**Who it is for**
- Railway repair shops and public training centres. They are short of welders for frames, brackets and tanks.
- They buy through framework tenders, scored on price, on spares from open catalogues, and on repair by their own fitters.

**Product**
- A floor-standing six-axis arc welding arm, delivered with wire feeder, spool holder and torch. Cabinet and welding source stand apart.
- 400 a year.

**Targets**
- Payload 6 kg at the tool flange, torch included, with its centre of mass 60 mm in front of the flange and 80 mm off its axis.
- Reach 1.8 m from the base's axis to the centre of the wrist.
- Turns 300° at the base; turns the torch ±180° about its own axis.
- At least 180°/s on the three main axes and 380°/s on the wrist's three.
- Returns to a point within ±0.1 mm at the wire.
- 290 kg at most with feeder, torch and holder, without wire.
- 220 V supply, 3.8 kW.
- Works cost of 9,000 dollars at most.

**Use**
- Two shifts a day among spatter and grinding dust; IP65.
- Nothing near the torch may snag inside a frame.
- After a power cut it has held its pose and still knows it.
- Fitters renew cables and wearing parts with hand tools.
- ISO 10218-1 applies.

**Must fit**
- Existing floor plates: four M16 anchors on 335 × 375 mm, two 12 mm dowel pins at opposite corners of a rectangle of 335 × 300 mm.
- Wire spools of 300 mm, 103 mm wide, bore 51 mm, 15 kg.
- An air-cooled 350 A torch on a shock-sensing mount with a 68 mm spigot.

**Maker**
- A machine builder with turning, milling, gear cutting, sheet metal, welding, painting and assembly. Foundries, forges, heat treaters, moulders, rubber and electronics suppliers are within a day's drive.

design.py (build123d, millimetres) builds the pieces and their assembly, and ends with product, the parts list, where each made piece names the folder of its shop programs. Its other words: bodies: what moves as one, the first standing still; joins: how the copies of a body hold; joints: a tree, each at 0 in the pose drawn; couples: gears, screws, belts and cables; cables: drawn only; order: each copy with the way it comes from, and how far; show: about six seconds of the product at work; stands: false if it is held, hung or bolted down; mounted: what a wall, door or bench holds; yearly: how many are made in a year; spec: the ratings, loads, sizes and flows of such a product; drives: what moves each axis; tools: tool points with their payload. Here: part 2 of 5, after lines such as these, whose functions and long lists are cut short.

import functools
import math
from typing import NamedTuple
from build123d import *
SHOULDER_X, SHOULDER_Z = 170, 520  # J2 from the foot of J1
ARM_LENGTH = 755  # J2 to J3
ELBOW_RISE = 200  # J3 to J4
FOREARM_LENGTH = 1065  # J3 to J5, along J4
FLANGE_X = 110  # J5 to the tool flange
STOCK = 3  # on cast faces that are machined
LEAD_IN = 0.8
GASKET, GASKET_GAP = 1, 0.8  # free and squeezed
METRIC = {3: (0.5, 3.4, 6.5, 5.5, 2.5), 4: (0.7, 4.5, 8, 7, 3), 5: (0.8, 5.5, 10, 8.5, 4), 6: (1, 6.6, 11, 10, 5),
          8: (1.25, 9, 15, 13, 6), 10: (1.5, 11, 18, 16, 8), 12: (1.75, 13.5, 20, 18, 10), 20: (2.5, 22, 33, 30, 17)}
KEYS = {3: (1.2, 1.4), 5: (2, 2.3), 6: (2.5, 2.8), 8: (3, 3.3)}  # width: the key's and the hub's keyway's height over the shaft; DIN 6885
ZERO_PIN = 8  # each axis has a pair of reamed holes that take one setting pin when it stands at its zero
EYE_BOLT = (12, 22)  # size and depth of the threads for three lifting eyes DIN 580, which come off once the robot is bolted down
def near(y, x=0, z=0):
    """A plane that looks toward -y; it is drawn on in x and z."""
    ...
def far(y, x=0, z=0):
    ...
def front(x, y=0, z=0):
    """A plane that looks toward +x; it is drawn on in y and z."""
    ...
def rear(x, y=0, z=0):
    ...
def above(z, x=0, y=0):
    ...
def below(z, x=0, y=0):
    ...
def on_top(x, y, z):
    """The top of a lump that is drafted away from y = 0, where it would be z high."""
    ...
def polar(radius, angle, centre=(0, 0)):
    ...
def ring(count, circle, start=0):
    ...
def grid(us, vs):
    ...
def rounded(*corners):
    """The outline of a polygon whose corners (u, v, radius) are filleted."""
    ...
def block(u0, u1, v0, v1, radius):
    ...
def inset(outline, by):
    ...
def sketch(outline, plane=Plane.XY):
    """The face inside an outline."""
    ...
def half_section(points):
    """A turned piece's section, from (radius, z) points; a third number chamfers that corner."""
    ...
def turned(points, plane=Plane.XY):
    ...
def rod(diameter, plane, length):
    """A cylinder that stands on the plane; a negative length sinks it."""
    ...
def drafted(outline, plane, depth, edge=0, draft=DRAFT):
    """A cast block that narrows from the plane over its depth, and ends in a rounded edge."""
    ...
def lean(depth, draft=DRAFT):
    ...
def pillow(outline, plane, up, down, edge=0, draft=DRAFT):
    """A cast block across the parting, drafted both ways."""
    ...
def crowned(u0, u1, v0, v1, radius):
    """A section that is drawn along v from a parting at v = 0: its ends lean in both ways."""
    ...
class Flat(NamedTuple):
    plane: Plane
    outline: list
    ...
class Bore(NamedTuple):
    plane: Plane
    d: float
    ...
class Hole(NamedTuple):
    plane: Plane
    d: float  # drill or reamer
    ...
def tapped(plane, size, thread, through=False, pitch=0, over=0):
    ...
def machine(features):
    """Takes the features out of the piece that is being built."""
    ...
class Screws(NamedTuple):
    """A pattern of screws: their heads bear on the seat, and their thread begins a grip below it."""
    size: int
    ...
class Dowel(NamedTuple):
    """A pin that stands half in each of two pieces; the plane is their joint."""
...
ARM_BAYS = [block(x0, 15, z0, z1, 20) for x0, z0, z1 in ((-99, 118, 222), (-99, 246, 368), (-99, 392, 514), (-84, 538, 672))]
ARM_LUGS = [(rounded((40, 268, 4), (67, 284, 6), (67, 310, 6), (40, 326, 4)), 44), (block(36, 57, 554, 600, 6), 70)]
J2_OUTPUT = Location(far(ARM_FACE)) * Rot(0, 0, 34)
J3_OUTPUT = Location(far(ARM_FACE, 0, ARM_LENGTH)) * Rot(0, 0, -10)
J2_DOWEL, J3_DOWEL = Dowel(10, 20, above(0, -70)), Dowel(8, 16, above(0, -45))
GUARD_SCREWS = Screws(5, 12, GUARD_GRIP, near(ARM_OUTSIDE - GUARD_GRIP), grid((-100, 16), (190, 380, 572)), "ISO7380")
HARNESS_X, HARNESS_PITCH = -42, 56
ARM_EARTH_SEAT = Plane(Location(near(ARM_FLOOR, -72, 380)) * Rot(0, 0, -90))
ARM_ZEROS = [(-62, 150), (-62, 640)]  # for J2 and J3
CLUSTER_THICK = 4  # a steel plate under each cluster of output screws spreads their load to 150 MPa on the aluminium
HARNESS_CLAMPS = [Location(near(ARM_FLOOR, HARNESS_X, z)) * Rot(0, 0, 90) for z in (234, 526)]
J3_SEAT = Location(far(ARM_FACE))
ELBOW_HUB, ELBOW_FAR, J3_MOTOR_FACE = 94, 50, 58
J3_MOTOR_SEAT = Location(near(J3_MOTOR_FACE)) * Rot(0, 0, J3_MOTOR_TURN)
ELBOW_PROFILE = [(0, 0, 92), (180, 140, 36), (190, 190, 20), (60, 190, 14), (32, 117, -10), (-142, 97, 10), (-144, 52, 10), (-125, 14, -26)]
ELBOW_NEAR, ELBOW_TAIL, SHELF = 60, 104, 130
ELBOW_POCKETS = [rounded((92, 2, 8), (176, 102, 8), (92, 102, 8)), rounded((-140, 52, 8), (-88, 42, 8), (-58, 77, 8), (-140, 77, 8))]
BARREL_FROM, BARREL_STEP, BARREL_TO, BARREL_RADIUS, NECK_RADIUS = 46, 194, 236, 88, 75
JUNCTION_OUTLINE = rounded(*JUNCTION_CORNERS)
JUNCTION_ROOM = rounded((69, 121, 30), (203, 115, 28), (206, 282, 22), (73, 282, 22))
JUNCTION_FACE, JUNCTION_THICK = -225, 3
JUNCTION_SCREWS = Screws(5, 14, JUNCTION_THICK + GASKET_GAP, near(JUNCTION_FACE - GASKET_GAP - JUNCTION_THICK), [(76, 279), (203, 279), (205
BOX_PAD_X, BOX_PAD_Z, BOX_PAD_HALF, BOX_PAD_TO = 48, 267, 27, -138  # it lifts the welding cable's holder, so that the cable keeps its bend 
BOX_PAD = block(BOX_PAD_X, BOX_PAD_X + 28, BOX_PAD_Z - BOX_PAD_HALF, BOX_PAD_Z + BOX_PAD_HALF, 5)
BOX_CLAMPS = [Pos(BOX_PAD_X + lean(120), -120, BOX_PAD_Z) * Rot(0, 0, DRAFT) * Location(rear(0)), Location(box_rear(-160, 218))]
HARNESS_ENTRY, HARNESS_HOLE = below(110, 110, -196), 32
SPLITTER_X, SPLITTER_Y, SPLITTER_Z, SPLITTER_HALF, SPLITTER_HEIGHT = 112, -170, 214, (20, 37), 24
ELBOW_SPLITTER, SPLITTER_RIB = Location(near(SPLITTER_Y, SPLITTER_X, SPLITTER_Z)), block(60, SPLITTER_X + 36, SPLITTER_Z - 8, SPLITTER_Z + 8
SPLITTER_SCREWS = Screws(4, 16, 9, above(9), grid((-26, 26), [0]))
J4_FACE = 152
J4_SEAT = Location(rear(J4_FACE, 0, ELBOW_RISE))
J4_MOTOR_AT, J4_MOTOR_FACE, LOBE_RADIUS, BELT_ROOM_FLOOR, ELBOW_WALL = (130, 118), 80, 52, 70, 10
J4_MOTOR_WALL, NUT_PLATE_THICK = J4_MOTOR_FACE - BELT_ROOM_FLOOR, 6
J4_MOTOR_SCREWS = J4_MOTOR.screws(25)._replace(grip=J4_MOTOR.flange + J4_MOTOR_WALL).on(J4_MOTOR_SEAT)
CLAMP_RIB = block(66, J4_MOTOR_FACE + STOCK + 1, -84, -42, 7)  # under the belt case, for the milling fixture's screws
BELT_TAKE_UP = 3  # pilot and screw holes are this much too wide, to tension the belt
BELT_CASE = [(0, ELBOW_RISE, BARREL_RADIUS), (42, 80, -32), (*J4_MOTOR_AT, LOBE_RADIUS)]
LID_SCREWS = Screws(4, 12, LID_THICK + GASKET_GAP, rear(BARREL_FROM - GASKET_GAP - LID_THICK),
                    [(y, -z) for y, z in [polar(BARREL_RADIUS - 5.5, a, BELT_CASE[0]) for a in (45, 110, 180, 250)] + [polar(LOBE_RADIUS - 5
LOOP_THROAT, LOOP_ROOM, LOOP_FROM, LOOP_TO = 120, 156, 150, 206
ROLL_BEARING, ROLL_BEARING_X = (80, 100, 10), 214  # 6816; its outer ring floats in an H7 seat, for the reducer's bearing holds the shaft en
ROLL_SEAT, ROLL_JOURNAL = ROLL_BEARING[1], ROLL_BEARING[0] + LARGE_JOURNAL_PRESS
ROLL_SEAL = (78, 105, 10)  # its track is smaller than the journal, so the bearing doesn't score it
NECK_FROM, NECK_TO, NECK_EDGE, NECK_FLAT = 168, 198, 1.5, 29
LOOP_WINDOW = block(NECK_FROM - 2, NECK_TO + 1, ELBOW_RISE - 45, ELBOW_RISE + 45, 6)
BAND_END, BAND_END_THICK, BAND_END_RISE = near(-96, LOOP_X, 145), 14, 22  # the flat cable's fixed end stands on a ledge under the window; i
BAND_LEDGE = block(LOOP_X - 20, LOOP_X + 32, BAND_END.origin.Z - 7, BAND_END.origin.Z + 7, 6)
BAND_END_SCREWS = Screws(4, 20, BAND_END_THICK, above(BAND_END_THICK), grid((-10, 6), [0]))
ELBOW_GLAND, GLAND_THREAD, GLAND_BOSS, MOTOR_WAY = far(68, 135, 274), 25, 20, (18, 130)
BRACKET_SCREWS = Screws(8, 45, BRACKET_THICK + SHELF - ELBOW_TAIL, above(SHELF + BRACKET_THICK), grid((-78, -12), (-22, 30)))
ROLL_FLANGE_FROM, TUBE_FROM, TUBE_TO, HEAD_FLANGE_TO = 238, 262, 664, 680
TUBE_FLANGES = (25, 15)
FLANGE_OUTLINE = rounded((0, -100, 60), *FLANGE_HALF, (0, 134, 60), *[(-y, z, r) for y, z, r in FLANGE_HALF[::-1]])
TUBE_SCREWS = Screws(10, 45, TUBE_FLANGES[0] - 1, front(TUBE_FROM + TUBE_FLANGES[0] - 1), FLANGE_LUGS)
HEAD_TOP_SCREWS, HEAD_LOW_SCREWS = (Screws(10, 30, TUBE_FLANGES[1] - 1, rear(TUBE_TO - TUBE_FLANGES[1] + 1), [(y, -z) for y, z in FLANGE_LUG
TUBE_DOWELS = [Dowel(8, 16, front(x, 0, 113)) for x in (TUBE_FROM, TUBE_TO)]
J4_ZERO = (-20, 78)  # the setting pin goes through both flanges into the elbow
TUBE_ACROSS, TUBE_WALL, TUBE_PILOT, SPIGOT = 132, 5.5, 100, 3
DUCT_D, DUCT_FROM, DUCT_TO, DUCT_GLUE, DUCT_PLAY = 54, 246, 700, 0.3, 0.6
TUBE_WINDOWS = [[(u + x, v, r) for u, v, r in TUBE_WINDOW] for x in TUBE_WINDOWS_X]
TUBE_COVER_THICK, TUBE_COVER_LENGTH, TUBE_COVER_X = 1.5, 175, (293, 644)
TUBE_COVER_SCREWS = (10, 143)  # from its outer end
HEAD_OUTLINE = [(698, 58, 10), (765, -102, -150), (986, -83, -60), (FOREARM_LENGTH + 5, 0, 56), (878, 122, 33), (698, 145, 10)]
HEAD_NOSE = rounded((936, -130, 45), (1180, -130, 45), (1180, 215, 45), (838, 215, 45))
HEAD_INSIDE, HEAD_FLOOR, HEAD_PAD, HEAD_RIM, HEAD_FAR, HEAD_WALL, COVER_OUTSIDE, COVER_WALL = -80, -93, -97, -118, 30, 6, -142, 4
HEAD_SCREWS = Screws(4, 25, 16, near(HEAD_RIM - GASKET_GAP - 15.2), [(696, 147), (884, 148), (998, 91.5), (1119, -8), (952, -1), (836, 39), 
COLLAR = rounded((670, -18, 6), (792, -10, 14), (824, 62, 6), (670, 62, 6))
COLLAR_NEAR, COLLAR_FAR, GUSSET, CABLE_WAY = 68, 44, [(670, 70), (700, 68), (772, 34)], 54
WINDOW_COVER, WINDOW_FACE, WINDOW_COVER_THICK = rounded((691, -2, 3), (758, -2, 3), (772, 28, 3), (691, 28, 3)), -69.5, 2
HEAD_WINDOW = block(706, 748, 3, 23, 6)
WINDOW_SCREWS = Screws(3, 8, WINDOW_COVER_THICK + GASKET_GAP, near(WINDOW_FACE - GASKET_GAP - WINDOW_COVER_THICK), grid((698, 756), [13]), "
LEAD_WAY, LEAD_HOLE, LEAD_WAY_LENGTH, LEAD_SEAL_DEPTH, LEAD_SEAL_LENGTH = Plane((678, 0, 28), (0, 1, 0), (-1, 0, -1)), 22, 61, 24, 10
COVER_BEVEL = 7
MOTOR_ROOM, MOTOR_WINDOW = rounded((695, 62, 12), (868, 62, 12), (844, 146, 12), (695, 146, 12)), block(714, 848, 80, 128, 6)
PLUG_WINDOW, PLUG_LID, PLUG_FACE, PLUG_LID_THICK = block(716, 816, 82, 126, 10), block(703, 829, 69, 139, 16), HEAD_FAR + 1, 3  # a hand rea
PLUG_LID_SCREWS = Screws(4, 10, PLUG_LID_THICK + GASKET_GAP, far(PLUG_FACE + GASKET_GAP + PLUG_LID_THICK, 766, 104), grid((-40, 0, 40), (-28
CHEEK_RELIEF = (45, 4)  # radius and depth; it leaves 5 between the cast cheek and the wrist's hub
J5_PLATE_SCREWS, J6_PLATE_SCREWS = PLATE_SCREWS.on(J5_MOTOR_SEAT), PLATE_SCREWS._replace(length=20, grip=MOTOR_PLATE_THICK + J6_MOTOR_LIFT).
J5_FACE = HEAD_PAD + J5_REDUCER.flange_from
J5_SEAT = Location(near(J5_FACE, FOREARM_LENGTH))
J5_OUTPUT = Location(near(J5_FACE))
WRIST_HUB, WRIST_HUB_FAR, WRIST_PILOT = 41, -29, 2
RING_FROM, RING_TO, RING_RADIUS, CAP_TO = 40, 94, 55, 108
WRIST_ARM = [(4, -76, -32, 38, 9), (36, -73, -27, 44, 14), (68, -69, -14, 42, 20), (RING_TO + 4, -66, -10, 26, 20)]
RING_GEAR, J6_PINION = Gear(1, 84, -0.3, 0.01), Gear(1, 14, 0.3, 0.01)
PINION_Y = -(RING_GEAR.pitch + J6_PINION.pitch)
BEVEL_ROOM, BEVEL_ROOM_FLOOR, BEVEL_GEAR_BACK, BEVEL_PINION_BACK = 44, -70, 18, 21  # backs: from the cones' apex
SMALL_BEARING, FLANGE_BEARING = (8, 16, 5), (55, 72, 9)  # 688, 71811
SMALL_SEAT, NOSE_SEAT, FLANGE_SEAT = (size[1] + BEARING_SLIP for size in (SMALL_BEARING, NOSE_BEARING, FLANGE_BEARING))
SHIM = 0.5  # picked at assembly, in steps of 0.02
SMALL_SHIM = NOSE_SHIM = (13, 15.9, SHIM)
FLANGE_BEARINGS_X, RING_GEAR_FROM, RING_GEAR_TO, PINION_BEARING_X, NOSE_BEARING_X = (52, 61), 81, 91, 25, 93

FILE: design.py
TOOL_BORE, TAIL_BORE, TOOL_D, TOOL_SEAL = 44, 40, 70, (70, 80, 7)
# Two screwed rings clamp the matched pair's rings face to face, which gives it its preload
# Seat and journal are 17.2 long, so that the narrowest pair (17.5, ISO 492) still stands 0.3 proud and the rings never bottom
BEARINGS_TO, CLAMP_THICK, CLAMP_GAP = FLANGE_BEARINGS_X[1] + FLANGE_BEARING[2], 4, 0.8
OUTER_CLAMP, INNER_CLAMP = (67, 86), (TAIL_BORE, 60)  # bore and outside
OUTER_CLAMP_SCREWS = Screws(3, 12, CLAMP_THICK + CLAMP_GAP, front(BEARINGS_TO + CLAMP_THICK), ring(6, 79, 30))
INNER_CLAMP_SCREWS = Screws(3, 10, CLAMP_THICK + CLAMP_GAP, rear(FLANGE_BEARINGS_X[0] - CLAMP_THICK), ring(6, 48, 30), "ISO7380")
BUSH_D, BUSH_STEM, BUSH_THROW, BUSH_TO = 19, 12, 0.15, 100
J5_ZERO, J6_ZERO, WRIST_PIN = polar(50, 47), (47, 0), 5  # J6's setting pin carries a gauge that fits the tool's dowel
CAP_OUTLINE = [(0, 0, RING_RADIUS - 1), (PINION_Y, 0, 15)]
CAP_SCREWS = Screws(3, 16, 10, front(RING_TO + 10), ring(6, 99, 30))
BEVEL_CAP, BEVEL_CAP_THICK = [(0, 0, 36)], 2
BEVEL_CAP_SCREWS = Screws(3, 8, BEVEL_CAP_THICK + GASKET_GAP, far(WRIST_HUB_FAR + GASKET_GAP + BEVEL_CAP_THICK), ring(3, 64, 60), "ISO7380")
ADAPTER_TO, ADAPTER_RECESS, ADAPTER_BORE, ADAPTER_SPIGOT = 146, 128, 38, TOOL_BORE - 0.15
DISC_THICK, DISC_BORE = 3, 30  # an insulating disc shuts the tool screws' sunk heads off from the live torch mount
ADAPTER_FLOOR = ADAPTER_RECESS - DISC_THICK
TOOL_SCREWS = Screws(4, 16, 8, front(FLANGE_X + 8), ring(6, 56))  # hollow tool flange: six M4 on 56, and a dowel
TOOL_DOWEL = Dowel(4, 10, front(FLANGE_X, 0, 28))
SENSOR_SPIGOT = 68
SENSOR_SCREWS = [Screws(4, 16, 8, Plane((137, *polar(42, a)), (1, 0, 0), (0, *polar(1, a))), [(0, 0)]) for a in (0, 90, 180, 270)]
SENSOR = [(43, 152), (44, 170, 3), (41, 188, 3), (33, 194), (32, 220, 4), (26, 226), (25, 246, 2), (22, 250), (23, 268, 4), (15, 272), (14, 282, 2)]
NECK_D, NECK_BEND_X, NECK_BEND_RADIUS, NECK_ANGLE, NECK_END, NOZZLE_LENGTH = 20, 372, 60, 35, 64, 60


# ---------------------------------------------------------------- Castings
# Each is a body less its cores, and a list of what is machined.
def cast(body, cores=()):
    """Adds a casting to the piece that is being built."""
    add(body)
    if cores:
        add(list(cores), mode=Mode.SUBTRACT)


def blend(lumps, radius):
    """Adds lumps to the casting that is being built, with a fillet round their roots."""
    add(lumps)
    fillet(edges(Select.NEW), radius)


def grease_port(plane, depth):
    return tapped(plane, 10, depth, through=True, pitch=1)


def plugged_port(plane, depth):
    return tapped(plane, 10, PLUG_LENGTH + 4, pitch=1)._replace(depth=depth)


def ring_recess(plane, bore):
    """An O-ring lies against its wall, and keeps the grease from the screws round it."""
    return Bore(plane, bore + 2 * O_RING, O_RING_RECESS)


@functools.cache
def base_body():
    parting, barrel = above(BASE_PARTING), [(0, 0, BASE_RADIUS)]
    with BuildPart() as body:
        add(drafted(FOOT, parting, FOOT_HEIGHT - BASE_PARTING, 4))
        blend(drafted(barrel, parting, BASE_HEIGHT - BASE_PARTING, 3, 1.1), 6)
        add([drafted(outline, parting, -BASE_PARTING - STOCK) for outline in (FOOT, barrel)])
        add(drafted(block(BOX_END - STOCK - 2.5, -150, -BOX_WIDTH / 2, BOX_WIDTH / 2, 6), parting, BOX_HEIGHT - BASE_PARTING, 3, 1.1))
        add(drafted(BASE_LUG, parting, BASE_LUG_HEIGHT - BASE_PARTING, 6))
        add(drafted(inset(HATCH_LID, -0.5), above(BOX_HEIGHT - 5), BASE_HEIGHT - BOX_HEIGHT + 5))
        add(drafted([(0, 0, BASE_RADIUS - BASE_WALL - 2)], above(BASE_HEIGHT + 1), DECK_TO - BASE_HEIGHT - 1, 8, 2), mode=Mode.SUBTRACT)
        blend(drafted([(0, 0, DECK_BOSS / 2)], above(DECK_TO - 2), J1_FACE + PILOT_DEPTH - DECK_TO + 2, 3, 20), 6)
        add(drafted([(*polar(DISC_CIRCLE / 2, J1_ZERO_ANGLE), 15)], above(DECK_TO - 2), BASE_HEIGHT - DECK_TO + 1, 2))
    return body.part


@functools.cache
def base_cores():
    """The room under the deck, with its ribs, the tunnel to the connector plate, and the hatch."""
    room, half = BASE_RADIUS - BASE_WALL, BOX_WIDTH / 2 - BOX_WALL - 2
    with BuildPart() as core:
        add(pillow([(0, 0, room)], above(BASE_PARTING), DECK_FROM - BASE_PARTING, BASE_PARTING + 40, 8))
        add(drafted([(0, 0, DECK_BOSS / 2)], above(DECK_FROM + 2), DECK_UNDER - STOCK - DECK_FROM - 2, 3, 20), mode=Mode.SUBTRACT)
        rib = block(DECK_BOSS / 2 - 14, room + 10, -DECK_RIB / 2, DECK_RIB / 2, 5.5)
        add([drafted(rib, above(DECK_FROM + 2).rotated((0, 0, angle)), DECK_RIB_FROM - DECK_FROM, 3) for angle in (45, 135, 225, 315)], mode=Mode.SUBTRACT)
        add(drafted([(0, 0, SLEEVE_PILOT / 2 - 2)], above(DECK_UNDER - 10), 60))
        add(drafted(block(BOX_END - 50, BOX_BACK, -half, half, 8), above(BOX_FLOOR), BOX_HEIGHT - BOX_FLOOR - BOX_WALL, 8, 1.1))
        add(drafted(STOP_BOSS, above(BOX_HEIGHT), -STOP_BOSS_THICK, 4), mode=Mode.SUBTRACT)
        add(drafted(inset(HATCH, -0.6), above(BOX_HEIGHT - BOX_WALL - 6), 50))
        add(drafted(block(BOX_END - 52, BOX_END - STOCK - 4.5, -half - 1, half + 1, 8), above(BASE_PARTING), BOX_WALL + 4, 0, 1.1))
        add(drafted(block(-BASE_RADIUS - 30, -150, -TUNNEL_HALF, TUNNEL_HALF, 8), above(TUNNEL_FROM), TUNNEL_TO - TUNNEL_FROM, 4))
    return [core.part]


FOOT_FLAT, PANEL_FLAT = Flat(below(0), block(-230, 230, -230, 230, 5)), Flat(rear(BOX_END), block(-120, 120, -170, -5, 5), 12)
GATE_FLAT = Flat(front(237.5), block(-32, 32, 0, BASE_PARTING + 17, 0))
DRAINS = [Hole(above(DECK_TO, *at), 8, DECK_TO - DECK_FROM + 1, through=True) for at in ring(4, 300)]  # they also take the milling fixture's screws
BASE_CUTS = [
    FOOT_FLAT, PANEL_FLAT, GATE_FLAT, *DRAINS,
    Flat(below(DECK_UNDER), [(0, 0, DECK_BOSS / 2 - 16)]),
    Bore(above(J1_FACE + PILOT_DEPTH), J1_REDUCER.output, PILOT_DEPTH, LEAD_IN, 2),
    ring_recess(above(J1_FACE), J1_FACE_RING), Bore(below(DECK_UNDER), SLEEVE_PILOT, J1_FACE - DECK_UNDER + 1, O_RING_LEAD),
    *STOP_SCREW.threads(STOP_BOSS_THICK + 1), *earth_screw(EARTH_SEAT).threads(), *BASE_ENTRY_SCREWS.on(Location(BASE_ENTRY)).threads(), *[pin.hole(1) for pin in FLOOR_DOWELS],
    Hole(above(BASE_HEIGHT - 1, *polar(DISC_CIRCLE / 2, J1_ZERO_ANGLE)), ZERO_PIN, 14, reamed=True),
    *[Hole(above(FOOT_HEIGHT - 2, *at), ANCHOR_HOLE, FOOT_HEIGHT, sunk=ANCHOR_SEAT, over=3, through=True) for at in ANCHORS],
    *J1_REDUCER.output_screws.on(J1_SEAT).clear(), J1_DOWEL.hole(-1), *SLEEVE_SCREWS.threads(), *PANEL_SCREWS.threads(), *PANEL_TOP_SCREWS.threads(13),
    Flat(above(HATCH_FACE), inset(HATCH_LID, -5)), *HATCH_SCREWS.threads()]


def make_base():
    with BuildPart() as base:
        cast(base_body(), base_cores())
        machine(BASE_CUTS)
    return base.part


def tower(wall=0, rows=TOWER):
    return Solid.make_loft([sketch(crowned(x0 + wall, x1 - wall, y0 + wall, y1 - wall, r - wall / 2), above(z)).outer_wire() for z, x0, x1, y0, y1, r in rows])


@functools.cache
def turret_floor():
    """The disc, which is domed over the J1 gears, and the skirt down to the J1 reducer's flange."""
    flange, skirt = J1_FACE + J1_REDUCER.flange_to - STOCK - 2.5, J1_REDUCER.flange / 2 + 2
    wedge = lambda low, high: pillow(block(-240, 240, low, high, 6), near(0), 230, 230, 0, 1.1)
    with BuildPart() as disc:
        add(rod(2 * DISC_RADIUS, above(DISC_FROM - 1), DISC_TO - DISC_FROM + 6))
        fillet(disc.edges().filter_by(GeomType.CIRCLE), 8)
        add(wedge(DISC_FROM, DISC_TO + 4), mode=Mode.INTERSECT)
    with BuildPart() as floor:
        add([disc.part, turned([(0, flange - 5), (skirt, flange - 5), (skirt + 8, DISC_FROM + 8), (0, DISC_FROM + 8)]) & wedge(flange, 200)])
        add(turned([(0, DISC_TO - 3), (162, DISC_TO - 3), (84, DOME_TOP + 4), (0, DOME_TOP + 4)]) & wedge(100, DOME_TOP))
    return floor.part


def lift_boss(x, z, r):
    return [(x, z, r), *[(x + side * (r - 9), z + r - LIFT_FLAT - 9, 9) for side in (1, -1)]]


def zero_lug(hub, radius, pin, depth):
    """A lug on a hub's rim, behind the lower arm, for the setting pin."""
    root = Vector(hub) + (Vector(pin) - Vector(hub)).normalized() * (radius - 10)
    return pillow([(*pin, 13), (root.X, root.Y, 20)], near(0), depth, 8, 4)


J2_ZERO, J3_ZERO, ZERO_LUG = (SHOULDER_X + ARM_ZEROS[0][0], SHOULDER_Z + ARM_ZEROS[0][1]), (ARM_ZEROS[1][0], ARM_ZEROS[1][1] - ARM_LENGTH), 58
LIFT_PAD_TOP = SHOULDER_Z + HUB_RADIUS + LIFT_PAD[1]


@functools.cache
def turret_body():
    parting, hub = near(0), (SHOULDER_X, SHOULDER_Z)
    with BuildPart() as body:
        add(pillow(TUB_PROFILE, parting, TUB_NEAR, TUB_FAR, 5))
        add(rod(2 * TUB_RADIUS, above(DISC_FROM), 300), mode=Mode.INTERSECT)
        add([turret_floor(), tower()])
        blend(pillow([(*hub, HUB_RADIUS)], parting, HUB_NEAR, HUB_FAR, 8), 12)
        blend(drafted([(0, 0, MOTOR_BOSS / 2 + 4)], far(HUB_FAR - 4, *hub), J2_MOTOR_FACE + STOCK - HUB_FAR + 4, 2, 12), 8)
        blend(pillow(TURRET_DOG, parting, DOG_THICK / 2, DOG_THICK / 2, 3), 5)
        blend(drafted(lift_boss(*LIFT_BOSS), near(LIFT_ROOT - TUB_NEAR), DISC_RADIUS - TUB_NEAR + LIFT_ROOT, 4), 8)
        blend(drafted(lift_boss(*FAR_LIFT_BOSS), near(TUB_FAR - LIFT_ROOT), TUB_FAR - LIFT_ROOT - DISC_RADIUS, 4), 5)
        add([zero_lug(hub, HUB_RADIUS, J2_ZERO, ZERO_LUG), drafted([TOWER_PIP], near(-30), 36, 3),
             pillow(block(SHOULDER_X - LIFT_PAD[0], SHOULDER_X + LIFT_PAD[0], LIFT_PAD_TOP - 24, LIFT_PAD_TOP, 4), parting, 6, HUB_FAR - 9, 2)])
        blend([drafted([(x, z, 15)], near(-TUB_NEAR + 8), -COVER_FACE - TUB_NEAR + 8, 3) for x, z in COVER_SCREWS.spots], 8)
        add(drafted(block(152, FRONT_STOP.origin.X + lean(-10 - FRONT_STOP.origin.Y), 176, 244, 8), near(-10), 138, 4))
        blend(drafted(block(-207, -166, 256, REAR_STOP.origin.Z + lean(-40 - REAR_STOP.origin.Y), 7), near(-40), 76, 4), 3)
        blend([drafted([(*at, 17)], far(TUB_FAR - 6), SPOOL_FACE - TUB_FAR + 6, 2, 15) for at in SPOOL_POST_SCREWS.spots], 5)
    return body.part


@functools.cache
def turret_cores():
    """One core makes the motor's well, the tower's room and the J1 gear room; another the J2 bore."""
    with BuildPart() as well:
        extrude(sketch(TUB_ROOM, above(DISC_TO)), 280)
        add(pillow(block(-260, 120, 100, 440, 10), near(0), 200, 200), mode=Mode.INTERSECT)
        add(tower(TOWER_WALL, [(DISC_TO, *TOWER[0][1:]), *TOWER[1:4], (372, 47, 258, -61, 61, 28)]))
        add(pillow(block(10, 90, 228, 340, 12), near(0), 30, 30, 10))
        add(drafted(CABLE_WINDOW, near(-TUB_NEAR + TUB_WALL + 6), 50))
        add([turret_floor(), drafted([(*J1_MOTOR_AT, MOTOR_BOSS / 2 + 2)], above(DISC_TO - 2), J1_MOTOR_FACE + STOCK - DISC_TO + 2, 2)], mode=Mode.SUBTRACT)
        pilot, room, top = J1_REDUCER.body / 2 - STOCK, GEAR_ROOM / 2 - STOCK, J1_FACE + J1_REDUCER.length + 2 - STOCK
        revolve(half_section([(0, 96), (pilot, 100), (pilot, top), (room, top), (room, GEAR_ROOM_TOP - STOCK), (SLEEVE_D / 2 - 1, GEAR_ROOM_TOP - STOCK), (SLEEVE_D / 2 - 1, 250), (0, 250)]), Axis.Z)
        add(rod(J1_MOTOR.pilot - 2 * STOCK, above(DISC_TO - 4, *J1_MOTOR_AT), 80))
        add(rod(PINION_ROOM - 2 * STOCK, above(PINION_ROOM_FLOOR + STOCK, *J1_MOTOR_AT), 60))
    return [well.part, shoulder_core(J2_REDUCER, J2_MOTOR, J2_MOTOR_FACE).moved(J2_SEAT)]


def shoulder_core(reducer, motor, motor_face):
    """The stepped core for a reducer's seat and its motor's pilot, with a print at each end."""
    skirt, pilot, neck = reducer.flange / 2 + 1 - STOCK, reducer.body / 2 - STOCK, motor.pilot / 2 - STOCK
    parting, floor = -ARM_FACE, reducer.length + 7
    return turned([(0, -30), (skirt - 1, -30), (skirt, 0), (skirt, reducer.flange_to - STOCK), (pilot, reducer.flange_to - STOCK), (pilot, floor), (neck, floor),
                   (neck, motor_face + parting), (neck - 1, motor_face + parting + 35), (0, motor_face + parting + 35)])


def reducer_seat(reducer, motor, seat, motor_seat, motor_screws):
    """What is machined for a cycloidal reducer that lies in a hub, with its motor behind it."""
    flange, face = Plane(seat * Location(below(reducer.flange_to))), Plane(motor_seat * Location(below(0)))
    wall = (face.origin - flange.origin).length - reducer.length + reducer.flange_to - 7
    return [Bore(flange.offset(reducer.flange_to), reducer.flange + 2, reducer.flange_to), Bore(flange, reducer.body, reducer.length - reducer.flange_to + 2, O_RING_LEAD),
            Flat(face, [(0, 0, round(0.68 * motor.square + 0.5))]), Bore(face, motor.pilot, wall + 1, O_RING_LEAD),
            *reducer.case_screws.on(seat).threads(), *motor_screws.threads()]


J1_MOTOR_SCREWS, J2_MOTOR_SCREWS, J3_MOTOR_SCREWS = (m.screws(25).on(s) for m, s in ((J1_MOTOR, J1_MOTOR_SEAT), (J2_MOTOR, J2_MOTOR_SEAT), (J3_MOTOR, J3_MOTOR_SEAT)))
J1_FLANGE = below(J1_FACE + J1_REDUCER.flange_to)
J1_PORTS = [plugged_port(Plane(Rot(0, 0, 272) * Pos(100, 0, 216.5) * Rot(0, 30.5, 0)), 46), plugged_port(above(DOME_TOP - 1.3, 2, 70), 18)]  # grease in and out
J2_PORTS = [plugged_port(far(J2_MOTOR_FACE, SHOULDER_X, SHOULDER_Z + z), 30) for z in (-80, 80)]  # drain and outlet
# The motor's well and the tower's room drain from their low corners into the base's trough
TURRET_DRAINS = [Hole(below(DISC_FROM, *at), 8, DISC_TO - DISC_FROM + 5, through=True) for at in ((-164, -42), (-114, 138), *grid([136], (-98, 98)))]
# The milling fixture's screws go through the next three sets of holes
DISC_HOLES = [Hole(below(DISC_FROM + 2, *polar(DISC_CIRCLE / 2, angle)), ZERO_PIN, DISC_TO - DISC_FROM, reamed=angle == J1_ZERO_ANGLE, through=True) for angle in (J1_ZERO_ANGLE, 90, 270, 298)]
HUB_HOLES = [Hole(far(HUB_FAR, *polar(110, angle, (SHOULDER_X, SHOULDER_Z))), 8, HUB_FAR - ARM_FACE - J2_REDUCER.flange_to + 4, through=True) for angle in (-30, 60, 120, 210)]
DOG_HOLE = Hole(near(-DOG_THICK / 2, 228, 182), 8, DOG_THICK + 1, through=True)
EYE_SEATS = [on_top(SHOULDER_X, 20, LIFT_PAD_TOP), *[on_top(x, y, z + r - LIFT_FLAT + lean(wall - LIFT_ROOT)) for (x, z, r), y, wall in ((LIFT_BOSS, -176, TUB_NEAR), (FAR_LIFT_BOSS, 196, TUB_FAR))]]
TURRET_CUTS = [
    Flat(J1_FLANGE, [(0, 0, J1_REDUCER.flange / 2 + 10)], 10),
    Bore(J1_FLANGE, J1_REDUCER.body, J1_REDUCER.length - J1_REDUCER.flange_to + 2, O_RING_LEAD),
    Bore(below(J1_FACE + J1_REDUCER.length), GEAR_ROOM, GEAR_ROOM_TOP - J1_FACE - J1_REDUCER.length),
    Bore(below(GEAR_ROOM_TOP), SLEEVE_SEAL[1], SLEEVE_SEAL[2], LEAD_IN),
    Bore(below(GEAR_ROOM_TOP), SLEEVE_D + 4, J1_MOTOR_FACE - GEAR_ROOM_TOP + 4),
    Flat(above(J1_MOTOR_FACE, *J1_MOTOR_AT), [(0, 0, MOTOR_BOSS / 2 + 2)]),
    Bore(above(J1_MOTOR_FACE, *J1_MOTOR_AT), J1_MOTOR.pilot, J1_MOTOR_FACE - GEAR_ROOM_TOP - 9, O_RING_LEAD),
    Bore(above(J1_MOTOR_FACE, *J1_MOTOR_AT), PINION_ROOM, J1_MOTOR_FACE - PINION_ROOM_FLOOR),
    Bore(above(PINION_ROOM_FLOOR, *J1_MOTOR_AT), *END_SCREW_ROOM),
    Flat(above(TUB_RIM), block(-232, -172, -80, 110, 10)),
    *reducer_seat(J2_REDUCER, J2_MOTOR, J2_SEAT, J2_MOTOR_SEAT, J2_MOTOR_SCREWS),
    *J1_REDUCER.case_screws.on(J1_SEAT).threads(), *J1_MOTOR_SCREWS.threads(), *TIE_SCREWS.threads(), *COVER_SCREWS.threads(), *SPOOL_POST_SCREWS.threads(),
    *TURRET_ENTRY_SCREWS.on(Location(TURRET_ENTRY)).threads(TUB_WALL + 2), *[tapped(seat, *EYE_BOLT) for seat in EYE_SEATS], Hole(near(-ZERO_LUG, *J2_ZERO), ZERO_PIN, 14, reamed=True),
    tapped(REAR_STOP, 8, 14), tapped(FRONT_STOP, 8, 14), *J1_PORTS, *J2_PORTS, *TURRET_DRAINS, *DISC_HOLES, *HUB_HOLES, DOG_HOLE]


def make_turret():
    with BuildPart() as turret:
        cast(turret_body(), turret_cores())
        machine(TURRET_CUTS)
    return turret.part

@functools.cache
def arm_body():
    parting = near(ARM_PARTING)
    with BuildPart() as body:
        add(drafted(ARM_OUTLINE, parting, ARM_PARTING - ARM_OUTSIDE, 12))
        add(drafted(ARM_OUTLINE, parting, ARM_PARTING - ARM_FACE, 5))
        add([drafted(outline, parting, depth, 4) for outline, depth in ARM_LUGS])
        blend([drafted([(0, 0, reducer.output / 2 + 12)], far(ARM_FACE - 2, 0, z), PILOT_DEPTH + 2, 2, 10) for z, reducer in ((0, J2_REDUCER), (ARM_LENGTH, J3_REDUCER))], 2.5)
        add(drafted(ARM_POCKET, near(ARM_OUTSIDE - 1), ARM_OUTSIDE - 1 - ARM_FLOOR, 8, 3), mode=Mode.SUBTRACT)
        fillet(body.faces().sort_by(Axis.Y)[0].inner_wires()[0].edges(), 4)
        add([drafted(inset(bay, 6), near(ARM_FLOOR - 1), ARM_FLOOR - 1 - ARM_WEB, 8, 3) for bay in ARM_BAYS], mode=Mode.SUBTRACT)
        bosses = [[(x, z, 11), (x + math.copysign(11, x), z, 13)] for x, z in GUARD_SCREWS.spots]
        add([drafted(boss, near(ARM_WEB + 4), ARM_WEB + 4 - ARM_OUTSIDE, 0, 2) for boss in bosses])
    return body.part


def clamp_screws(place, pitch=CLAMP_PITCH, length=12):
    return Screws(5, length, CLAMP_FOOT, above(CLAMP_FOOT), grid([0], (-pitch / 2, pitch / 2))).on(place)


def clinch_holes(clamps, plane):
    return [hole for place in clamps for hole in holes_for(clamp_screws(place), plane, CLINCH_HOLE)]


HARNESS_SCREWS = [clamp_screws(place, HARNESS_PITCH, 16) for place in HARNESS_CLAMPS]
ARM_PORTS = [near(ARM_FLOOR + 1, 0, z) for z in (0, ARM_LENGTH)]
# The router's clamping screws go through the setting pins' holes, and through one beside each
WEB_HOLES = [Hole(near(ARM_WEB, x + shift, z), ZERO_PIN, ARM_FACE - ARM_WEB + 1, reamed=not shift, through=True) for x, z in ARM_ZEROS for shift in (0, 40)]


def cluster_sheet(screws):
    """The plate under the first of a reducer's three clusters of output screws."""
    spots, clear = screws.spots[:3] + screws.spots[9:10], METRIC[screws.size][1]
    return Sheet(screws.seat.offset(-CLUSTER_THICK), CLUSTER_THICK, [(*at, screws.size + 0.5) for at in spots], [(*at, clear) for at in spots])


J2_CLUSTER, J3_CLUSTER = cluster_sheet(J2_REDUCER.output_screws), cluster_sheet(J3_REDUCER.output_screws)
J2_CLUSTERS, J3_CLUSTERS = ([output * Rot(0, 0, angle) for angle in (0, 120, 240)] for output in (J2_OUTPUT, J3_OUTPUT))
ARM_CUTS = [
    *[Bore(far(ARM_FACE + PILOT_DEPTH, 0, z), reducer.output, PILOT_DEPTH, LEAD_IN, 2) for z, reducer in ((0, J2_REDUCER), (ARM_LENGTH, J3_REDUCER))],
    *[ring_recess(far(ARM_FACE, 0, z), ARM_FACE_RING) for z in (0, ARM_LENGTH)],
    *[Flat(Plane(place * Location(plate.plane)), inset(plate.outline, -0.5), 12) for plate, places in ((J2_CLUSTER, J2_CLUSTERS), (J3_CLUSTER, J3_CLUSTERS)) for place in places],
    *J2_REDUCER.output_screws.on(J2_OUTPUT).clear(), *J3_REDUCER.output_screws.on(J3_OUTPUT).clear(),
    J2_DOWEL.on(J2_OUTPUT).hole(-1), J3_DOWEL.on(J3_OUTPUT).hole(-1),
    *[grease_port(port, ARM_FACE - ARM_FLOOR)._replace(sunk=18, over=2) for port in ARM_PORTS],
    *GUARD_SCREWS.threads(), *WEB_HOLES, *[hole for screws in HARNESS_SCREWS for hole in screws.threads()],
    *earth_screw(ARM_EARTH_SEAT).threads(), tapped(near(ARM_OUTSIDE, *polar(114, -76)), 8, 12)]  # the last is for a user's cable holder


def make_lower_arm():
    with BuildPart() as arm:
        cast(arm_body())
        machine(ARM_CUTS)
    return arm.part


def barrel(grown=0):
    """The J4 housing, about its axis."""
    return turned([(0, BARREL_FROM - STOCK - 3), (BARREL_RADIUS + grown, BARREL_FROM - STOCK), (BARREL_RADIUS + grown, BARREL_STEP), (NECK_RADIUS + grown, BARREL_STEP + 22),
                   (NECK_RADIUS + grown, BARREL_TO + STOCK), (0, BARREL_TO + STOCK + 3)], front(0, 0, ELBOW_RISE))


@functools.cache
def elbow_body():
    parting, bottom = near(0), J4_MOTOR_AT[1] - LOBE_RADIUS
    with BuildPart() as lobe:
        extrude(sketch([(0, ELBOW_RISE, BARREL_RADIUS - 0.5), (0, bottom + 17, 20), BELT_CASE[2]], front(BARREL_FROM - STOCK - 6)), 60)
        add(pillow(block(BARREL_FROM - STOCK - 2.5, J4_MOTOR_FACE + STOCK + 2.5, 0, 340, 8), parting, 100, 190, 0, 1.1), mode=Mode.INTERSECT)
        add(drafted(CLAMP_RIB, far(ELBOW_FAR - 14), 98, 4, 1.1))
    with BuildPart() as body:
        add(pillow(ELBOW_PROFILE, parting, ELBOW_NEAR, ELBOW_FAR - 2, 7))
        blend(pillow([(0, 0, ELBOW_HUB)], parting, HUB_NEAR, ELBOW_FAR, 6), 6)
        blend(drafted([(0, 0, J3_MOTOR.circle / 2 + 12)], far(ELBOW_FAR - 4), J3_MOTOR_FACE + STOCK - ELBOW_FAR + 4, 2, 12), 6)
        add([barrel(), lobe.part])
        add(drafted(JUNCTION_OUTLINE, parting, STOCK - JUNCTION_FACE))
        add([drafted(JUNCTION_OUTLINE, parting, -22, 9), drafted(BOX_PAD, parting, -BOX_PAD_TO)])
        add(drafted(block(-24, 24, -34, lean(-20 - ELBOW_STOP.origin.Y), 7), near(-20, *ELBOW_STOP_AT[:2]).rotated((0, -ELBOW_STOP_AT[2], 0)), 94, 4))
        add(drafted(block(-21, 21, -24, lean(-70 - BACK_STOP.origin.Y), 3), near(-70, *BACK_STOP_AT[:2]).rotated((0, -BACK_STOP_AT[2], 0)), 64, 2))
        add([drafted([(0, 0, GLAND_BOSS)], ELBOW_GLAND.offset(-58), 58, 2, 2), zero_lug((0, 0), ELBOW_HUB, J3_ZERO, ZERO_LUG)])
    return body.part


@functools.cache
def elbow_cores():
    """One core makes the junction box, the J4 bore and the window between them, one the J3 bore, and two lighten the web and the tail."""
    flange, body, nose = J4_REDUCER.flange / 2 + 1 - STOCK, J4_REDUCER.body / 2 - STOCK, ROLL_BEARING[1] / 2 - 2 * STOCK
    shoulder, track = J4_FACE - J4_REDUCER.flange_from - STOCK, LOOP_ROOM / 2 - STOCK
    with BuildPart() as box:
        add(drafted(JUNCTION_ROOM, near(-30), 230))
        add([barrel(), drafted(SPLITTER_RIB, near(-70), -70 - SPLITTER_Y, 0, 0.5), drafted(BAND_LEDGE, near(-50), -50 - BAND_END.origin.Y, 0, 0.5)], mode=Mode.SUBTRACT)
        add(drafted(LOOP_WINDOW, near(-95), -50))
        add(turned([(0, 4), (flange, 6), (flange, shoulder), (body, shoulder), (body, LOOP_FROM - 6), (LOOP_THROAT / 2, LOOP_FROM), (LOOP_THROAT / 2, NECK_FROM - 6),
                    (track, NECK_FROM - 6, 3), (track, LOOP_TO, 6), (nose, LOOP_TO), (nose, BARREL_TO + 38), (0, BARREL_TO + 40)], front(0, 0, ELBOW_RISE)))
    web, tail = (pillow(pocket, near(ELBOW_FAR - 10), ELBOW_FAR + ELBOW_NEAR - 22, 36, 5) for pocket in ELBOW_POCKETS)
    return [box.part, shoulder_core(J3_REDUCER, J3_MOTOR, J3_MOTOR_FACE).moved(J3_SEAT), web + pillow(rounded((36, 88, 9), (110, 20, 9), (110, 94, 9)), near(0), 46, 18, 6), tail]


BELT_WAY = [(0, ELBOW_RISE, 44), (*J4_MOTOR_AT, LOBE_RADIUS - ELBOW_WALL - 0.5)]
LID_FLAT = Flat(front(BARREL_FROM - 12), inset([*BELT_CASE[:2], (110, 76, 32), BELT_CASE[2]], -1.5), 12)
J4_SHOULDER = rear(J4_FACE - J4_REDUCER.flange_from, 0, ELBOW_RISE)
TAIL_FLAT = Flat(above(ELBOW_TAIL), block(-225, 8, -68, 56, 32))
LOBE_FLAT = Flat(front(J4_MOTOR_FACE), block(BARREL_RADIUS + 4, 200, 36, 236, 0), 8)
RIB_HOLES = [Hole(front(J4_MOTOR_FACE, y, 55), 6.6, 14, through=True) for y in (100, 112, 124)]
POCKET_DRAINS = [Hole(near(-ELBOW_NEAR, *at), 6.6, 14, through=True) for at in ((-116, 63), (112, 70))]  # they also take the milling fixture's screws
J4_MOTOR_HOLES = J4_MOTOR_SCREWS._replace(grip=J4_MOTOR_WALL, seat=rear(BELT_ROOM_FLOOR, *J4_MOTOR_AT)).clear(d=J4_MOTOR.screw + BELT_TAKE_UP)
J3_PORT = plugged_port(below(-ELBOW_HUB, 0, -5), 35)  # grease outlet
LOOP_TRACK = Bore(front(NECK_TO, 0, ELBOW_RISE), LOOP_ROOM, NECK_TO - NECK_FROM)
ELBOW_CUTS = [
    *reducer_seat(J3_REDUCER, J3_MOTOR, J3_SEAT, J3_MOTOR_SEAT, J3_MOTOR_SCREWS),
    Flat(near(JUNCTION_FACE), inset(JUNCTION_OUTLINE, -5)),
    LID_FLAT, Flat(rear(BELT_ROOM_FLOOR), [(y, -z, r) for y, z, r in BELT_WAY], BELT_ROOM_FLOOR - BARREL_FROM + 1),
    Bore(rear(BARREL_FROM, 0, ELBOW_RISE), J4_REDUCER.flange + 2, J4_SHOULDER.origin.X - BARREL_FROM),
    Bore(J4_SHOULDER, J4_REDUCER.body, LOOP_FROM - J4_SHOULDER.origin.X, LEAD_IN),
    Bore(rear(BELT_ROOM_FLOOR, *J4_MOTOR_AT), J4_MOTOR.pilot + BELT_TAKE_UP, 20),
    LOBE_FLAT, *RIB_HOLES, *POCKET_DRAINS,
    Flat(front(BARREL_TO, 0, ELBOW_RISE), [(0, 0, NECK_RADIUS + 4)], 8),
    Bore(front(BARREL_TO, 0, ELBOW_RISE), ROLL_SEAL[1], ROLL_SEAL[2], LEAD_IN),
    Bore(front(BARREL_TO - ROLL_SEAL[2], 0, ELBOW_RISE), ROLL_SEAT, BARREL_TO - ROLL_SEAL[2] - LOOP_TO + 1, 0.5),
    TAIL_FLAT, LOOP_TRACK,
    tapped(ELBOW_GLAND, GLAND_THREAD, 12, pitch=1.5), Hole(ELBOW_GLAND, *MOTOR_WAY),
    *SPLITTER_SCREWS.on(ELBOW_SPLITTER).threads(), *BAND_END_SCREWS.on(Location(BAND_END)).threads(), *clamp_screws(BOX_CLAMPS[0]).threads(), *clamp_screws(BOX_CLAMPS[1]).threads(20),
    Hole(HARNESS_ENTRY, HARNESS_HOLE, 20, through=True),
    Hole(near(-ZERO_LUG, *J3_ZERO), ZERO_PIN, 14, reamed=True), Hole(front(218, J4_ZERO[0], ELBOW_RISE + J4_ZERO[1]), ZERO_PIN, 9, reamed=True),
    *J4_REDUCER.case_screws.on(J4_SEAT).threads(), *J4_MOTOR_HOLES, J3_PORT, *LID_SCREWS.threads(), *JUNCTION_SCREWS.threads(), *BRACKET_SCREWS.threads(),
    tapped(ELBOW_STOP, 8, 14), tapped(BACK_STOP, 8, 12)]


def make_elbow_housing():
    with BuildPart() as elbow:
        cast(elbow_body(), elbow_cores())
        machine(ELBOW_CUTS)
    return elbow.part


def octagon(across, radius):
    """The tube's section in y and z; its top and bottom are crowned, for draft."""
    half, side = across / 2, across / 2 * math.tan(math.pi / 8)
    quarter = [(half, -side, radius), (half, side, radius), (side, half, radius), (0, half + 1, 60), (-side, half, radius)]
    return rounded(*quarter, *[(-y, -z, r) for y, z, r in quarter])


def cast_flange(x0, x1):
    """A lugged flange; its faces lean in from the parting."""
    with BuildPart() as flange:
        extrude(sketch(FLANGE_OUTLINE, front(x0 - 5)), x1 - x0 + 10)
        add(pillow(block(x0 - 1, x1 + 1, -150, 180, 3), near(0), 80, 80, 0, 1.1), mode=Mode.INTERSECT)
    return flange.part


@functools.cache
def tube_body():
    with BuildPart() as body:
        extrude(sketch(octagon(TUBE_ACROSS, 3), front(TUBE_FROM + 5)), TUBE_TO - TUBE_FROM - 10)
        blend(cast_flange(TUBE_FROM - SPIGOT - STOCK, TUBE_FROM + TUBE_FLANGES[0] + 1), 3.5)
        blend(cast_flange(TUBE_TO - TUBE_FLANGES[1] - 1, TUBE_TO + SPIGOT + STOCK), 3.5)
    return body.part


@functools.cache
def tube_cores():
    inner, mouth = TUBE_ACROSS / 2 - TUBE_WALL, TUBE_PILOT / 2 - 9
    with BuildPart() as core:
        add(turned([(0, TUBE_FROM - 52), (mouth, TUBE_FROM - 50), (mouth, TUBE_FROM + 10), (inner, TUBE_FROM + 36), (inner, TUBE_TO - 30), (mouth, TUBE_TO - 8),
                    (mouth, TUBE_TO + 50), (0, TUBE_TO + 52)], front(0)))
        add([drafted(window, near(-40), 50) for window in TUBE_WINDOWS])
    return [core.part]


TUBE_COVER_SPOTS = [start + way * x for start, way in zip(TUBE_COVER_X, (1, -1)) for x in TUBE_COVER_SCREWS]
TUBE_COVER_HOLES = [Screws(4, 8, TUBE_COVER_THICK, Plane((0, *polar(TUBE_ACROSS / 2 + TUBE_COVER_THICK, a)), (1, 0, 0), (0, *polar(1, a))), grid(TUBE_COVER_SPOTS, [0]), "ISO7380") for a in (135, 225)]


class Spigot(NamedTuple):
    """A flange's face, which is machined all round a spigot."""
    plane: Plane
    d: float
    height: float

    def solid(self):
        r = self.d / 2
        return turned([(r, 0), (160, 0), (160, self.height + 8), (0, self.height + 8), (0, self.height), (r, self.height, LEAD_IN)], self.plane)


TUBE_SPIGOTS = [Spigot(plane, TUBE_PILOT - 0.1, SPIGOT) for plane in (rear(TUBE_FROM), front(TUBE_TO))]
LUG_ROOTS = (103, -71)  # the lugs' backs are milled down to here, for the screws' heads
LUG_FLATS = [Flat(plane, block(-80, 80, *sorted((way * z, way * 2 * z)), 0)) for plane, way in ((TUBE_SCREWS.seat, 1), (HEAD_TOP_SCREWS.seat, -1)) for z in LUG_ROOTS]
TUBE_CUTS = [*LUG_FLATS, *TUBE_SCREWS.clear(), *HEAD_TOP_SCREWS.clear(), *HEAD_LOW_SCREWS.clear(), TUBE_DOWELS[0].hole(1), TUBE_DOWELS[1].hole(-1),
             Hole(rear(TUBE_FROM, J4_ZERO[0], J4_ZERO[1]), ZERO_PIN + 1, TUBE_FLANGES[0] + 4, through=True),
             *[hole for screws in TUBE_COVER_HOLES for hole in screws.threads(TUBE_WALL + 2)]]


def make_forearm_tube():
    with BuildPart() as tube:
        cast(tube_body(), tube_cores())
        add([spigot.solid() for spigot in TUBE_SPIGOTS], mode=Mode.SUBTRACT)
        machine(TUBE_CUTS)
    return tube.part


def bevelled(outline, plane, depth, bevel):
    """A cast block with 2 degrees of draft that ends in a bevel."""
    return drafted(outline, plane, depth - bevel, 0, 2) + drafted(inset(outline, lean(depth - bevel, 2)), plane.offset(depth - bevel), bevel, 0, 45)


def belt_room(plane, depth, wall, bevel=0):
    """The room for the wrist belts, less the bosses of the cover's screws."""
    outline = [(u, v, max(r - wall, 4) if r > 0 else r - wall) for u, v, r in HEAD_OUTLINE]
    with BuildPart() as room:
        add(bevelled(outline, plane, depth, bevel) if bevel else drafted(outline, plane, depth, 3, 2))
        add([drafted([(x, z, 6)], plane.offset(-math.copysign(1, depth)), depth + math.copysign(2, depth), 0, -2) for x, z in HEAD_SCREWS.spots], mode=Mode.SUBTRACT)
    return room.part


@functools.cache
def head_body():
    parting, widest = near(0), inset(HEAD_OUTLINE, -lean(STOCK - HEAD_RIM, 1.1))
    with BuildPart() as body:
        add(drafted(widest, parting, STOCK - HEAD_RIM, 0, 1.1))
        add(drafted(widest, parting, -HEAD_FAR, 9))
        add(cast_flange(TUBE_TO - STOCK, HEAD_FLANGE_TO))
        add(pillow(block(TUBE_TO + 6, 700, 50, 134, 6), parting, 53, 53, 5))
        add(pillow(COLLAR, parting, COLLAR_NEAR, COLLAR_FAR, 5))
        add(turned([(0, GUSSET[0][0]), *[(r, x) for x, r in GUSSET], (0, GUSSET[-1][0] + 12)], front(0)))
        add([drafted(inset(PLUG_LID, -0.5), near(HEAD_FAR - 2), HEAD_FAR - 2 - PLUG_FACE - STOCK), drafted(inset(WINDOW_COVER, -1), near(4 - COLLAR_NEAR), 4 - COLLAR_NEAR - WINDOW_FACE)])
        add(belt_room(near(HEAD_RIM - STOCK - 1), HEAD_RIM - STOCK - 1 - HEAD_FLOOR, HEAD_WALL), mode=Mode.SUBTRACT)
        pads = [block(710, 852, 64, 144, 8), [(FOREARM_LENGTH, 0, J5_REDUCER.flange / 2 + 2)]]
        blend([drafted(pad, near(HEAD_FLOOR + 2), HEAD_FLOOR + 2 - HEAD_PAD + 2, 0, 5) for pad in pads], 2.5)
    return body.part


@functools.cache
def head_cores():
    """One core makes the cable way and one the motors' room; the third clears the wrist's swing beside the beam."""
    mouth, seat = TUBE_PILOT / 2 - 9, DUCT_D / 2 - STOCK
    with BuildPart() as passage:
        add(turned([(0, TUBE_TO - 42), (mouth, TUBE_TO - 40), (mouth, TUBE_TO + 7), (seat, TUBE_TO + 7 + mouth - seat), (seat, DUCT_TO), (CABLE_WAY / 2, DUCT_TO + STOCK), (CABLE_WAY / 2, 826), (0, 828)], front(0)))
        add(pillow([(790, 0, CABLE_WAY / 2 - 1), (925, 18, CABLE_WAY / 2 + 4)], near(0), 24, 20, 16))
        add(drafted(inset(HEAD_WINDOW, -1), near(-4), 74))
    with BuildPart() as room:
        add(pillow(MOTOR_ROOM, near(0), -HEAD_FLOOR - 9, HEAD_FAR - 8, 6))
        add(drafted(MOTOR_WINDOW, near(HEAD_INSIDE + 10), 60))
        add(drafted(PLUG_WINDOW, near(HEAD_FAR - 14), -45))
    with BuildPart() as swing:
        add(drafted(HEAD_NOSE, near(0), -HEAD_INSIDE, 36))
        add(drafted(HEAD_NOSE, near(0), -HEAD_FAR - 20))
        add(drafted([(FOREARM_LENGTH, 0, CHEEK_RELIEF[0])], near(HEAD_INSIDE + 1), CHEEK_RELIEF[1] + 1, 2, 5))
        add(passage.part, mode=Mode.SUBTRACT)
    return [passage.part, room.part, swing.part]


RIM_FLAT, PLUG_FLAT = Flat(near(HEAD_RIM), inset(HEAD_OUTLINE, -5)), Flat(far(PLUG_FACE), [(x, -z, r) for x, z, r in inset(PLUG_LID, -2)[::-1]])
HEAD_CUTS = [
    Flat(rear(TUBE_TO), block(-80, 80, -140, 110, 5)), Bore(rear(TUBE_TO), TUBE_PILOT, SPIGOT + 1, LEAD_IN),
    RIM_FLAT, PLUG_FLAT, Bore(rear(TUBE_TO + SPIGOT + 1), DUCT_D + DUCT_PLAY, DUCT_TO - TUBE_TO), Hole(LEAD_WAY, LEAD_HOLE, LEAD_WAY_LENGTH, through=True), *WINDOW_SCREWS.threads(),
    Flat(near(HEAD_PAD), block(708, 854, 64, 144, 10), 4), Flat(near(HEAD_PAD), [(FOREARM_LENGTH, 0, J5_REDUCER.flange / 2 + 2)], 4),
    Bore(near(HEAD_PAD, FOREARM_LENGTH), J5_REDUCER.body, HEAD_INSIDE - HEAD_PAD + 1, 0.5),
    *HEAD_TOP_SCREWS.threads(), *HEAD_LOW_SCREWS.threads(HEAD_FLANGE_TO - TUBE_TO + 2), TUBE_DOWELS[1].hole(1), *HEAD_SCREWS.threads(), *J5_REDUCER.case_screws.on(J5_SEAT).threads(),
    *J5_PLATE_SCREWS.threads(15), *J6_PLATE_SCREWS.threads(15), *PLUG_LID_SCREWS.threads(13),
    Hole(far(HEAD_INSIDE, FOREARM_LENGTH + J5_ZERO[0], J5_ZERO[1]), WRIST_PIN, 8, reamed=True)]


def make_forearm_head():
    with BuildPart() as head:
        cast(head_body(), head_cores())
        machine(HEAD_CUTS)
    return head.part


COVER_RIM = HEAD_RIM - GASKET_GAP


@functools.cache
def head_cover_body():
    return bevelled(HEAD_OUTLINE, near(COVER_RIM + 2), COVER_RIM + 2 - COVER_OUTSIDE, COVER_BEVEL)


@functools.cache
def head_cover_cores():
    with BuildPart() as core:
        add(belt_room(near(COVER_RIM + 2), COVER_RIM + 2 - COVER_OUTSIDE - COVER_WALL, COVER_WALL + 1, COVER_BEVEL / 2))
        add(drafted([(u, v, max(r - 4, 4) if r > 0 else r - 4) for u, v, r in HEAD_OUTLINE], far(COVER_RIM + 2), 20, 0, 5))
    return [core.part]


HEAD_COVER_CUTS = [Flat(far(COVER_RIM), block(680, 1135, -165, 65, 5)), *HEAD_SCREWS.clear(10)]


def make_head_cover():
    with BuildPart() as cover:
        cast(head_cover_body(), head_cover_cores())
        machine(HEAD_COVER_CUTS)
    return cover.part


@functools.cache
def wrist_body():
    face = J5_FACE - WRIST_PILOT - STOCK
    wedge = lambda *sides: pillow(block(*sides, 3), Plane.XY, 60, 60, 0, 1.1)
    with BuildPart() as body:
        add(rod(2 * WRIST_HUB, far(face - 5), 70) & wedge(-60, 60, face, WRIST_HUB_FAR + STOCK))
        blend(turned([(0, RING_FROM - 4), (RING_RADIUS - 5, RING_FROM - 4), (RING_RADIUS, RING_FROM + 6), (RING_RADIUS, RING_TO + 5), (0, RING_TO + 5)], front(0)) & wedge(RING_FROM - 3, 120, -70, 70), 2.5)
        loft([sketch(crowned(y0, y1, -half, half, r), front(x)) for x, y0, y1, half, r in WRIST_ARM])
        add(wedge(-70, RING_TO + STOCK, -100, 80), mode=Mode.INTERSECT)
    return body.part


@functools.cache
def wrist_cores():
    bore = FLANGE_BEARING[1] / 2 - 5
    with BuildPart() as core:
        add(turned([(0, -21), (bore - 8, -20), (bore - 8, RING_FROM - 6), (bore, RING_FROM + 2), (bore, RING_TO + 25), (0, RING_TO + 26)], front(0)))
        add(turned([(0, BEVEL_ROOM_FLOOR + STOCK), (BEVEL_ROOM / 2 - STOCK, BEVEL_ROOM_FLOOR + STOCK, 3), (BEVEL_ROOM / 2 - STOCK, 0), (0, 0)], far(0)))
    return [core.part]


PINION_AXIS, GEAR_ROOM_X, PINION_FLOOR = front(RING_TO, PINION_Y), BEARINGS_TO - CLAMP_GAP, PINION_BEARING_X - SHIM
BEARING_WAY = Hole(front(GEAR_ROOM_X, PINION_Y), SMALL_BEARING[1] + 1, round(GEAR_ROOM_X - PINION_BEARING_X - SMALL_BEARING[2] - 2))  # the bearing passes freely down to its seat

WRIST_CUTS = [
    Flat(near(J5_FACE - WRIST_PILOT), [(0, 0, WRIST_HUB + 3)]), Bore(near(J5_FACE - WRIST_PILOT), J5_REDUCER.output, WRIST_PILOT, 0.5),
    Flat(far(WRIST_HUB_FAR), block(-56, RING_FROM - 4, -58, 58, 11)),
    Bore(far(WRIST_HUB_FAR), BEVEL_ROOM, WRIST_HUB_FAR - BEVEL_ROOM_FLOOR),
    Bore(far(BEVEL_ROOM_FLOOR), SMALL_SEAT, SMALL_BEARING[2] + SHIM, 0.3), Bore(far(BEVEL_ROOM_FLOOR), SMALL_SHIM[0], 10),
    Flat(front(RING_TO), block(-72, 60, -60, 60, 5)), Bore(front(RING_TO), 2 * RING_GEAR.tip + 3, RING_TO - GEAR_ROOM_X, 0.5),
    Bore(front(GEAR_ROOM_X), FLANGE_SEAT, GEAR_ROOM_X - FLANGE_BEARINGS_X[0], 0.5), Bore(front(GEAR_ROOM_X), FLANGE_BEARING[1] - 6, GEAR_ROOM_X - RING_FROM + 6),
    Bore(PINION_AXIS, 20, RING_TO - GEAR_ROOM_X), Bore(front(GEAR_ROOM_X, PINION_Y), SMALL_SEAT, GEAR_ROOM_X - PINION_FLOOR, 0.3),
    BEARING_WAY, Hole(front(PINION_FLOOR, PINION_Y), SMALL_SHIM[0], 6, through=True), Hole(near(WRIST_ARM[1][1], *J5_ZERO), WRIST_PIN, 46, reamed=True, through=True),
    *J5_REDUCER.output_screws.on(J5_OUTPUT).clear(8), *CAP_SCREWS.threads(), *BEVEL_CAP_SCREWS.threads(), *OUTER_CLAMP_SCREWS.threads()]


def make_wrist_housing():
    with BuildPart() as wrist:
        cast(wrist_body(), wrist_cores())
        machine(WRIST_CUTS)
    return wrist.part


# ---------------------------------------------------------------- Turned pieces: sections of (radius, z), with a chamfer where a third number stands
SLIP = 0.02  # off the radius of a pilot or a journal


def cable_sleeve_section():
    r, bore, top = SLEEVE_D / 2, SLEEVE_BORE / 2, SLEEVE_TOP - DECK_UNDER
    pilot, pilot_top = SLEEVE_PILOT / 2 - SLIP, J1_FACE - DECK_UNDER - 2
    return [(bore, -SLEEVE_FLANGE_HEIGHT, 1.5), (SLEEVE_FLANGE / 2, -SLEEVE_FLANGE_HEIGHT, 0.5), (SLEEVE_FLANGE / 2, 0, 0.5), (pilot, 0), (pilot, pilot_top, LEAD_IN), (r, pilot_top), (r, top, 1.5), (bore, top, 1)]


SLEEVE_HOLES = SLEEVE_SCREWS.on(Pos(0, 0, -DECK_UNDER)).clear()


def make_cable_sleeve():
    with BuildPart() as sleeve:
        revolve(half_section(cable_sleeve_section()), Axis.Z)
        machine(SLEEVE_HOLES)
    return sleeve.part


def cut_teeth(gear, start, end):
    """Takes the gaps between a spur gear's teeth out of the piece that is being built."""
    rim = Face(Wire.make_circle(gear.tip + 1)) - toothed(gear.teeth, gear.flank() + [(gear.tip + 0.2, gear.half_tooth(gear.tip + 0.2))])
    extrude(above(start) * rim, end - start, dir=(0, 0, 1), mode=Mode.SUBTRACT)


CENTRE_GEAR_SECTION = [(CENTRE_GEAR_BORE / 2, 0, LEAD_IN), (CENTRE_GEAR.tip, 0, 0.5), (CENTRE_GEAR.tip, CENTRE_GEAR_WIDTH, 0.5), (INPUT_FLANGE / 2, CENTRE_GEAR_WIDTH, 1),
                       (INPUT_FLANGE / 2, CENTRE_GEAR_SCREWS.grip, 1), (CENTRE_GEAR_BORE / 2, CENTRE_GEAR_SCREWS.grip, LEAD_IN)]
CENTRE_GEAR_HOLES = CENTRE_GEAR_SCREWS.clear()


def make_centre_gear():
    with BuildPart() as gear:
        revolve(half_section(CENTRE_GEAR_SECTION), Axis.Z)
        cut_teeth(CENTRE_GEAR, 0, CENTRE_GEAR_WIDTH)
        machine(CENTRE_GEAR_HOLES)
    return gear.part


J1_PINION_SECTION = [(J1_MOTOR.shaft / 2, SHAFT_SHOULDER, 0.5), (PINION_HUB / 2, SHAFT_SHOULDER, 1), (PINION_HUB / 2, PINION_FROM), (J1_PINION.tip, PINION_FROM, 0.5),
                     (J1_PINION.tip, PINION_TO, 0.5), (J1_MOTOR.shaft / 2, PINION_TO, 0.5)]


def key_bar(shaft, key, start, end, keyway=False):
    """A key on a shaft, or its keyway in a hub, toward +x."""
    return Solid.make_box(shaft / 2 + KEYS[key][keyway], key, end - start, above(start, 0, -key / 2))
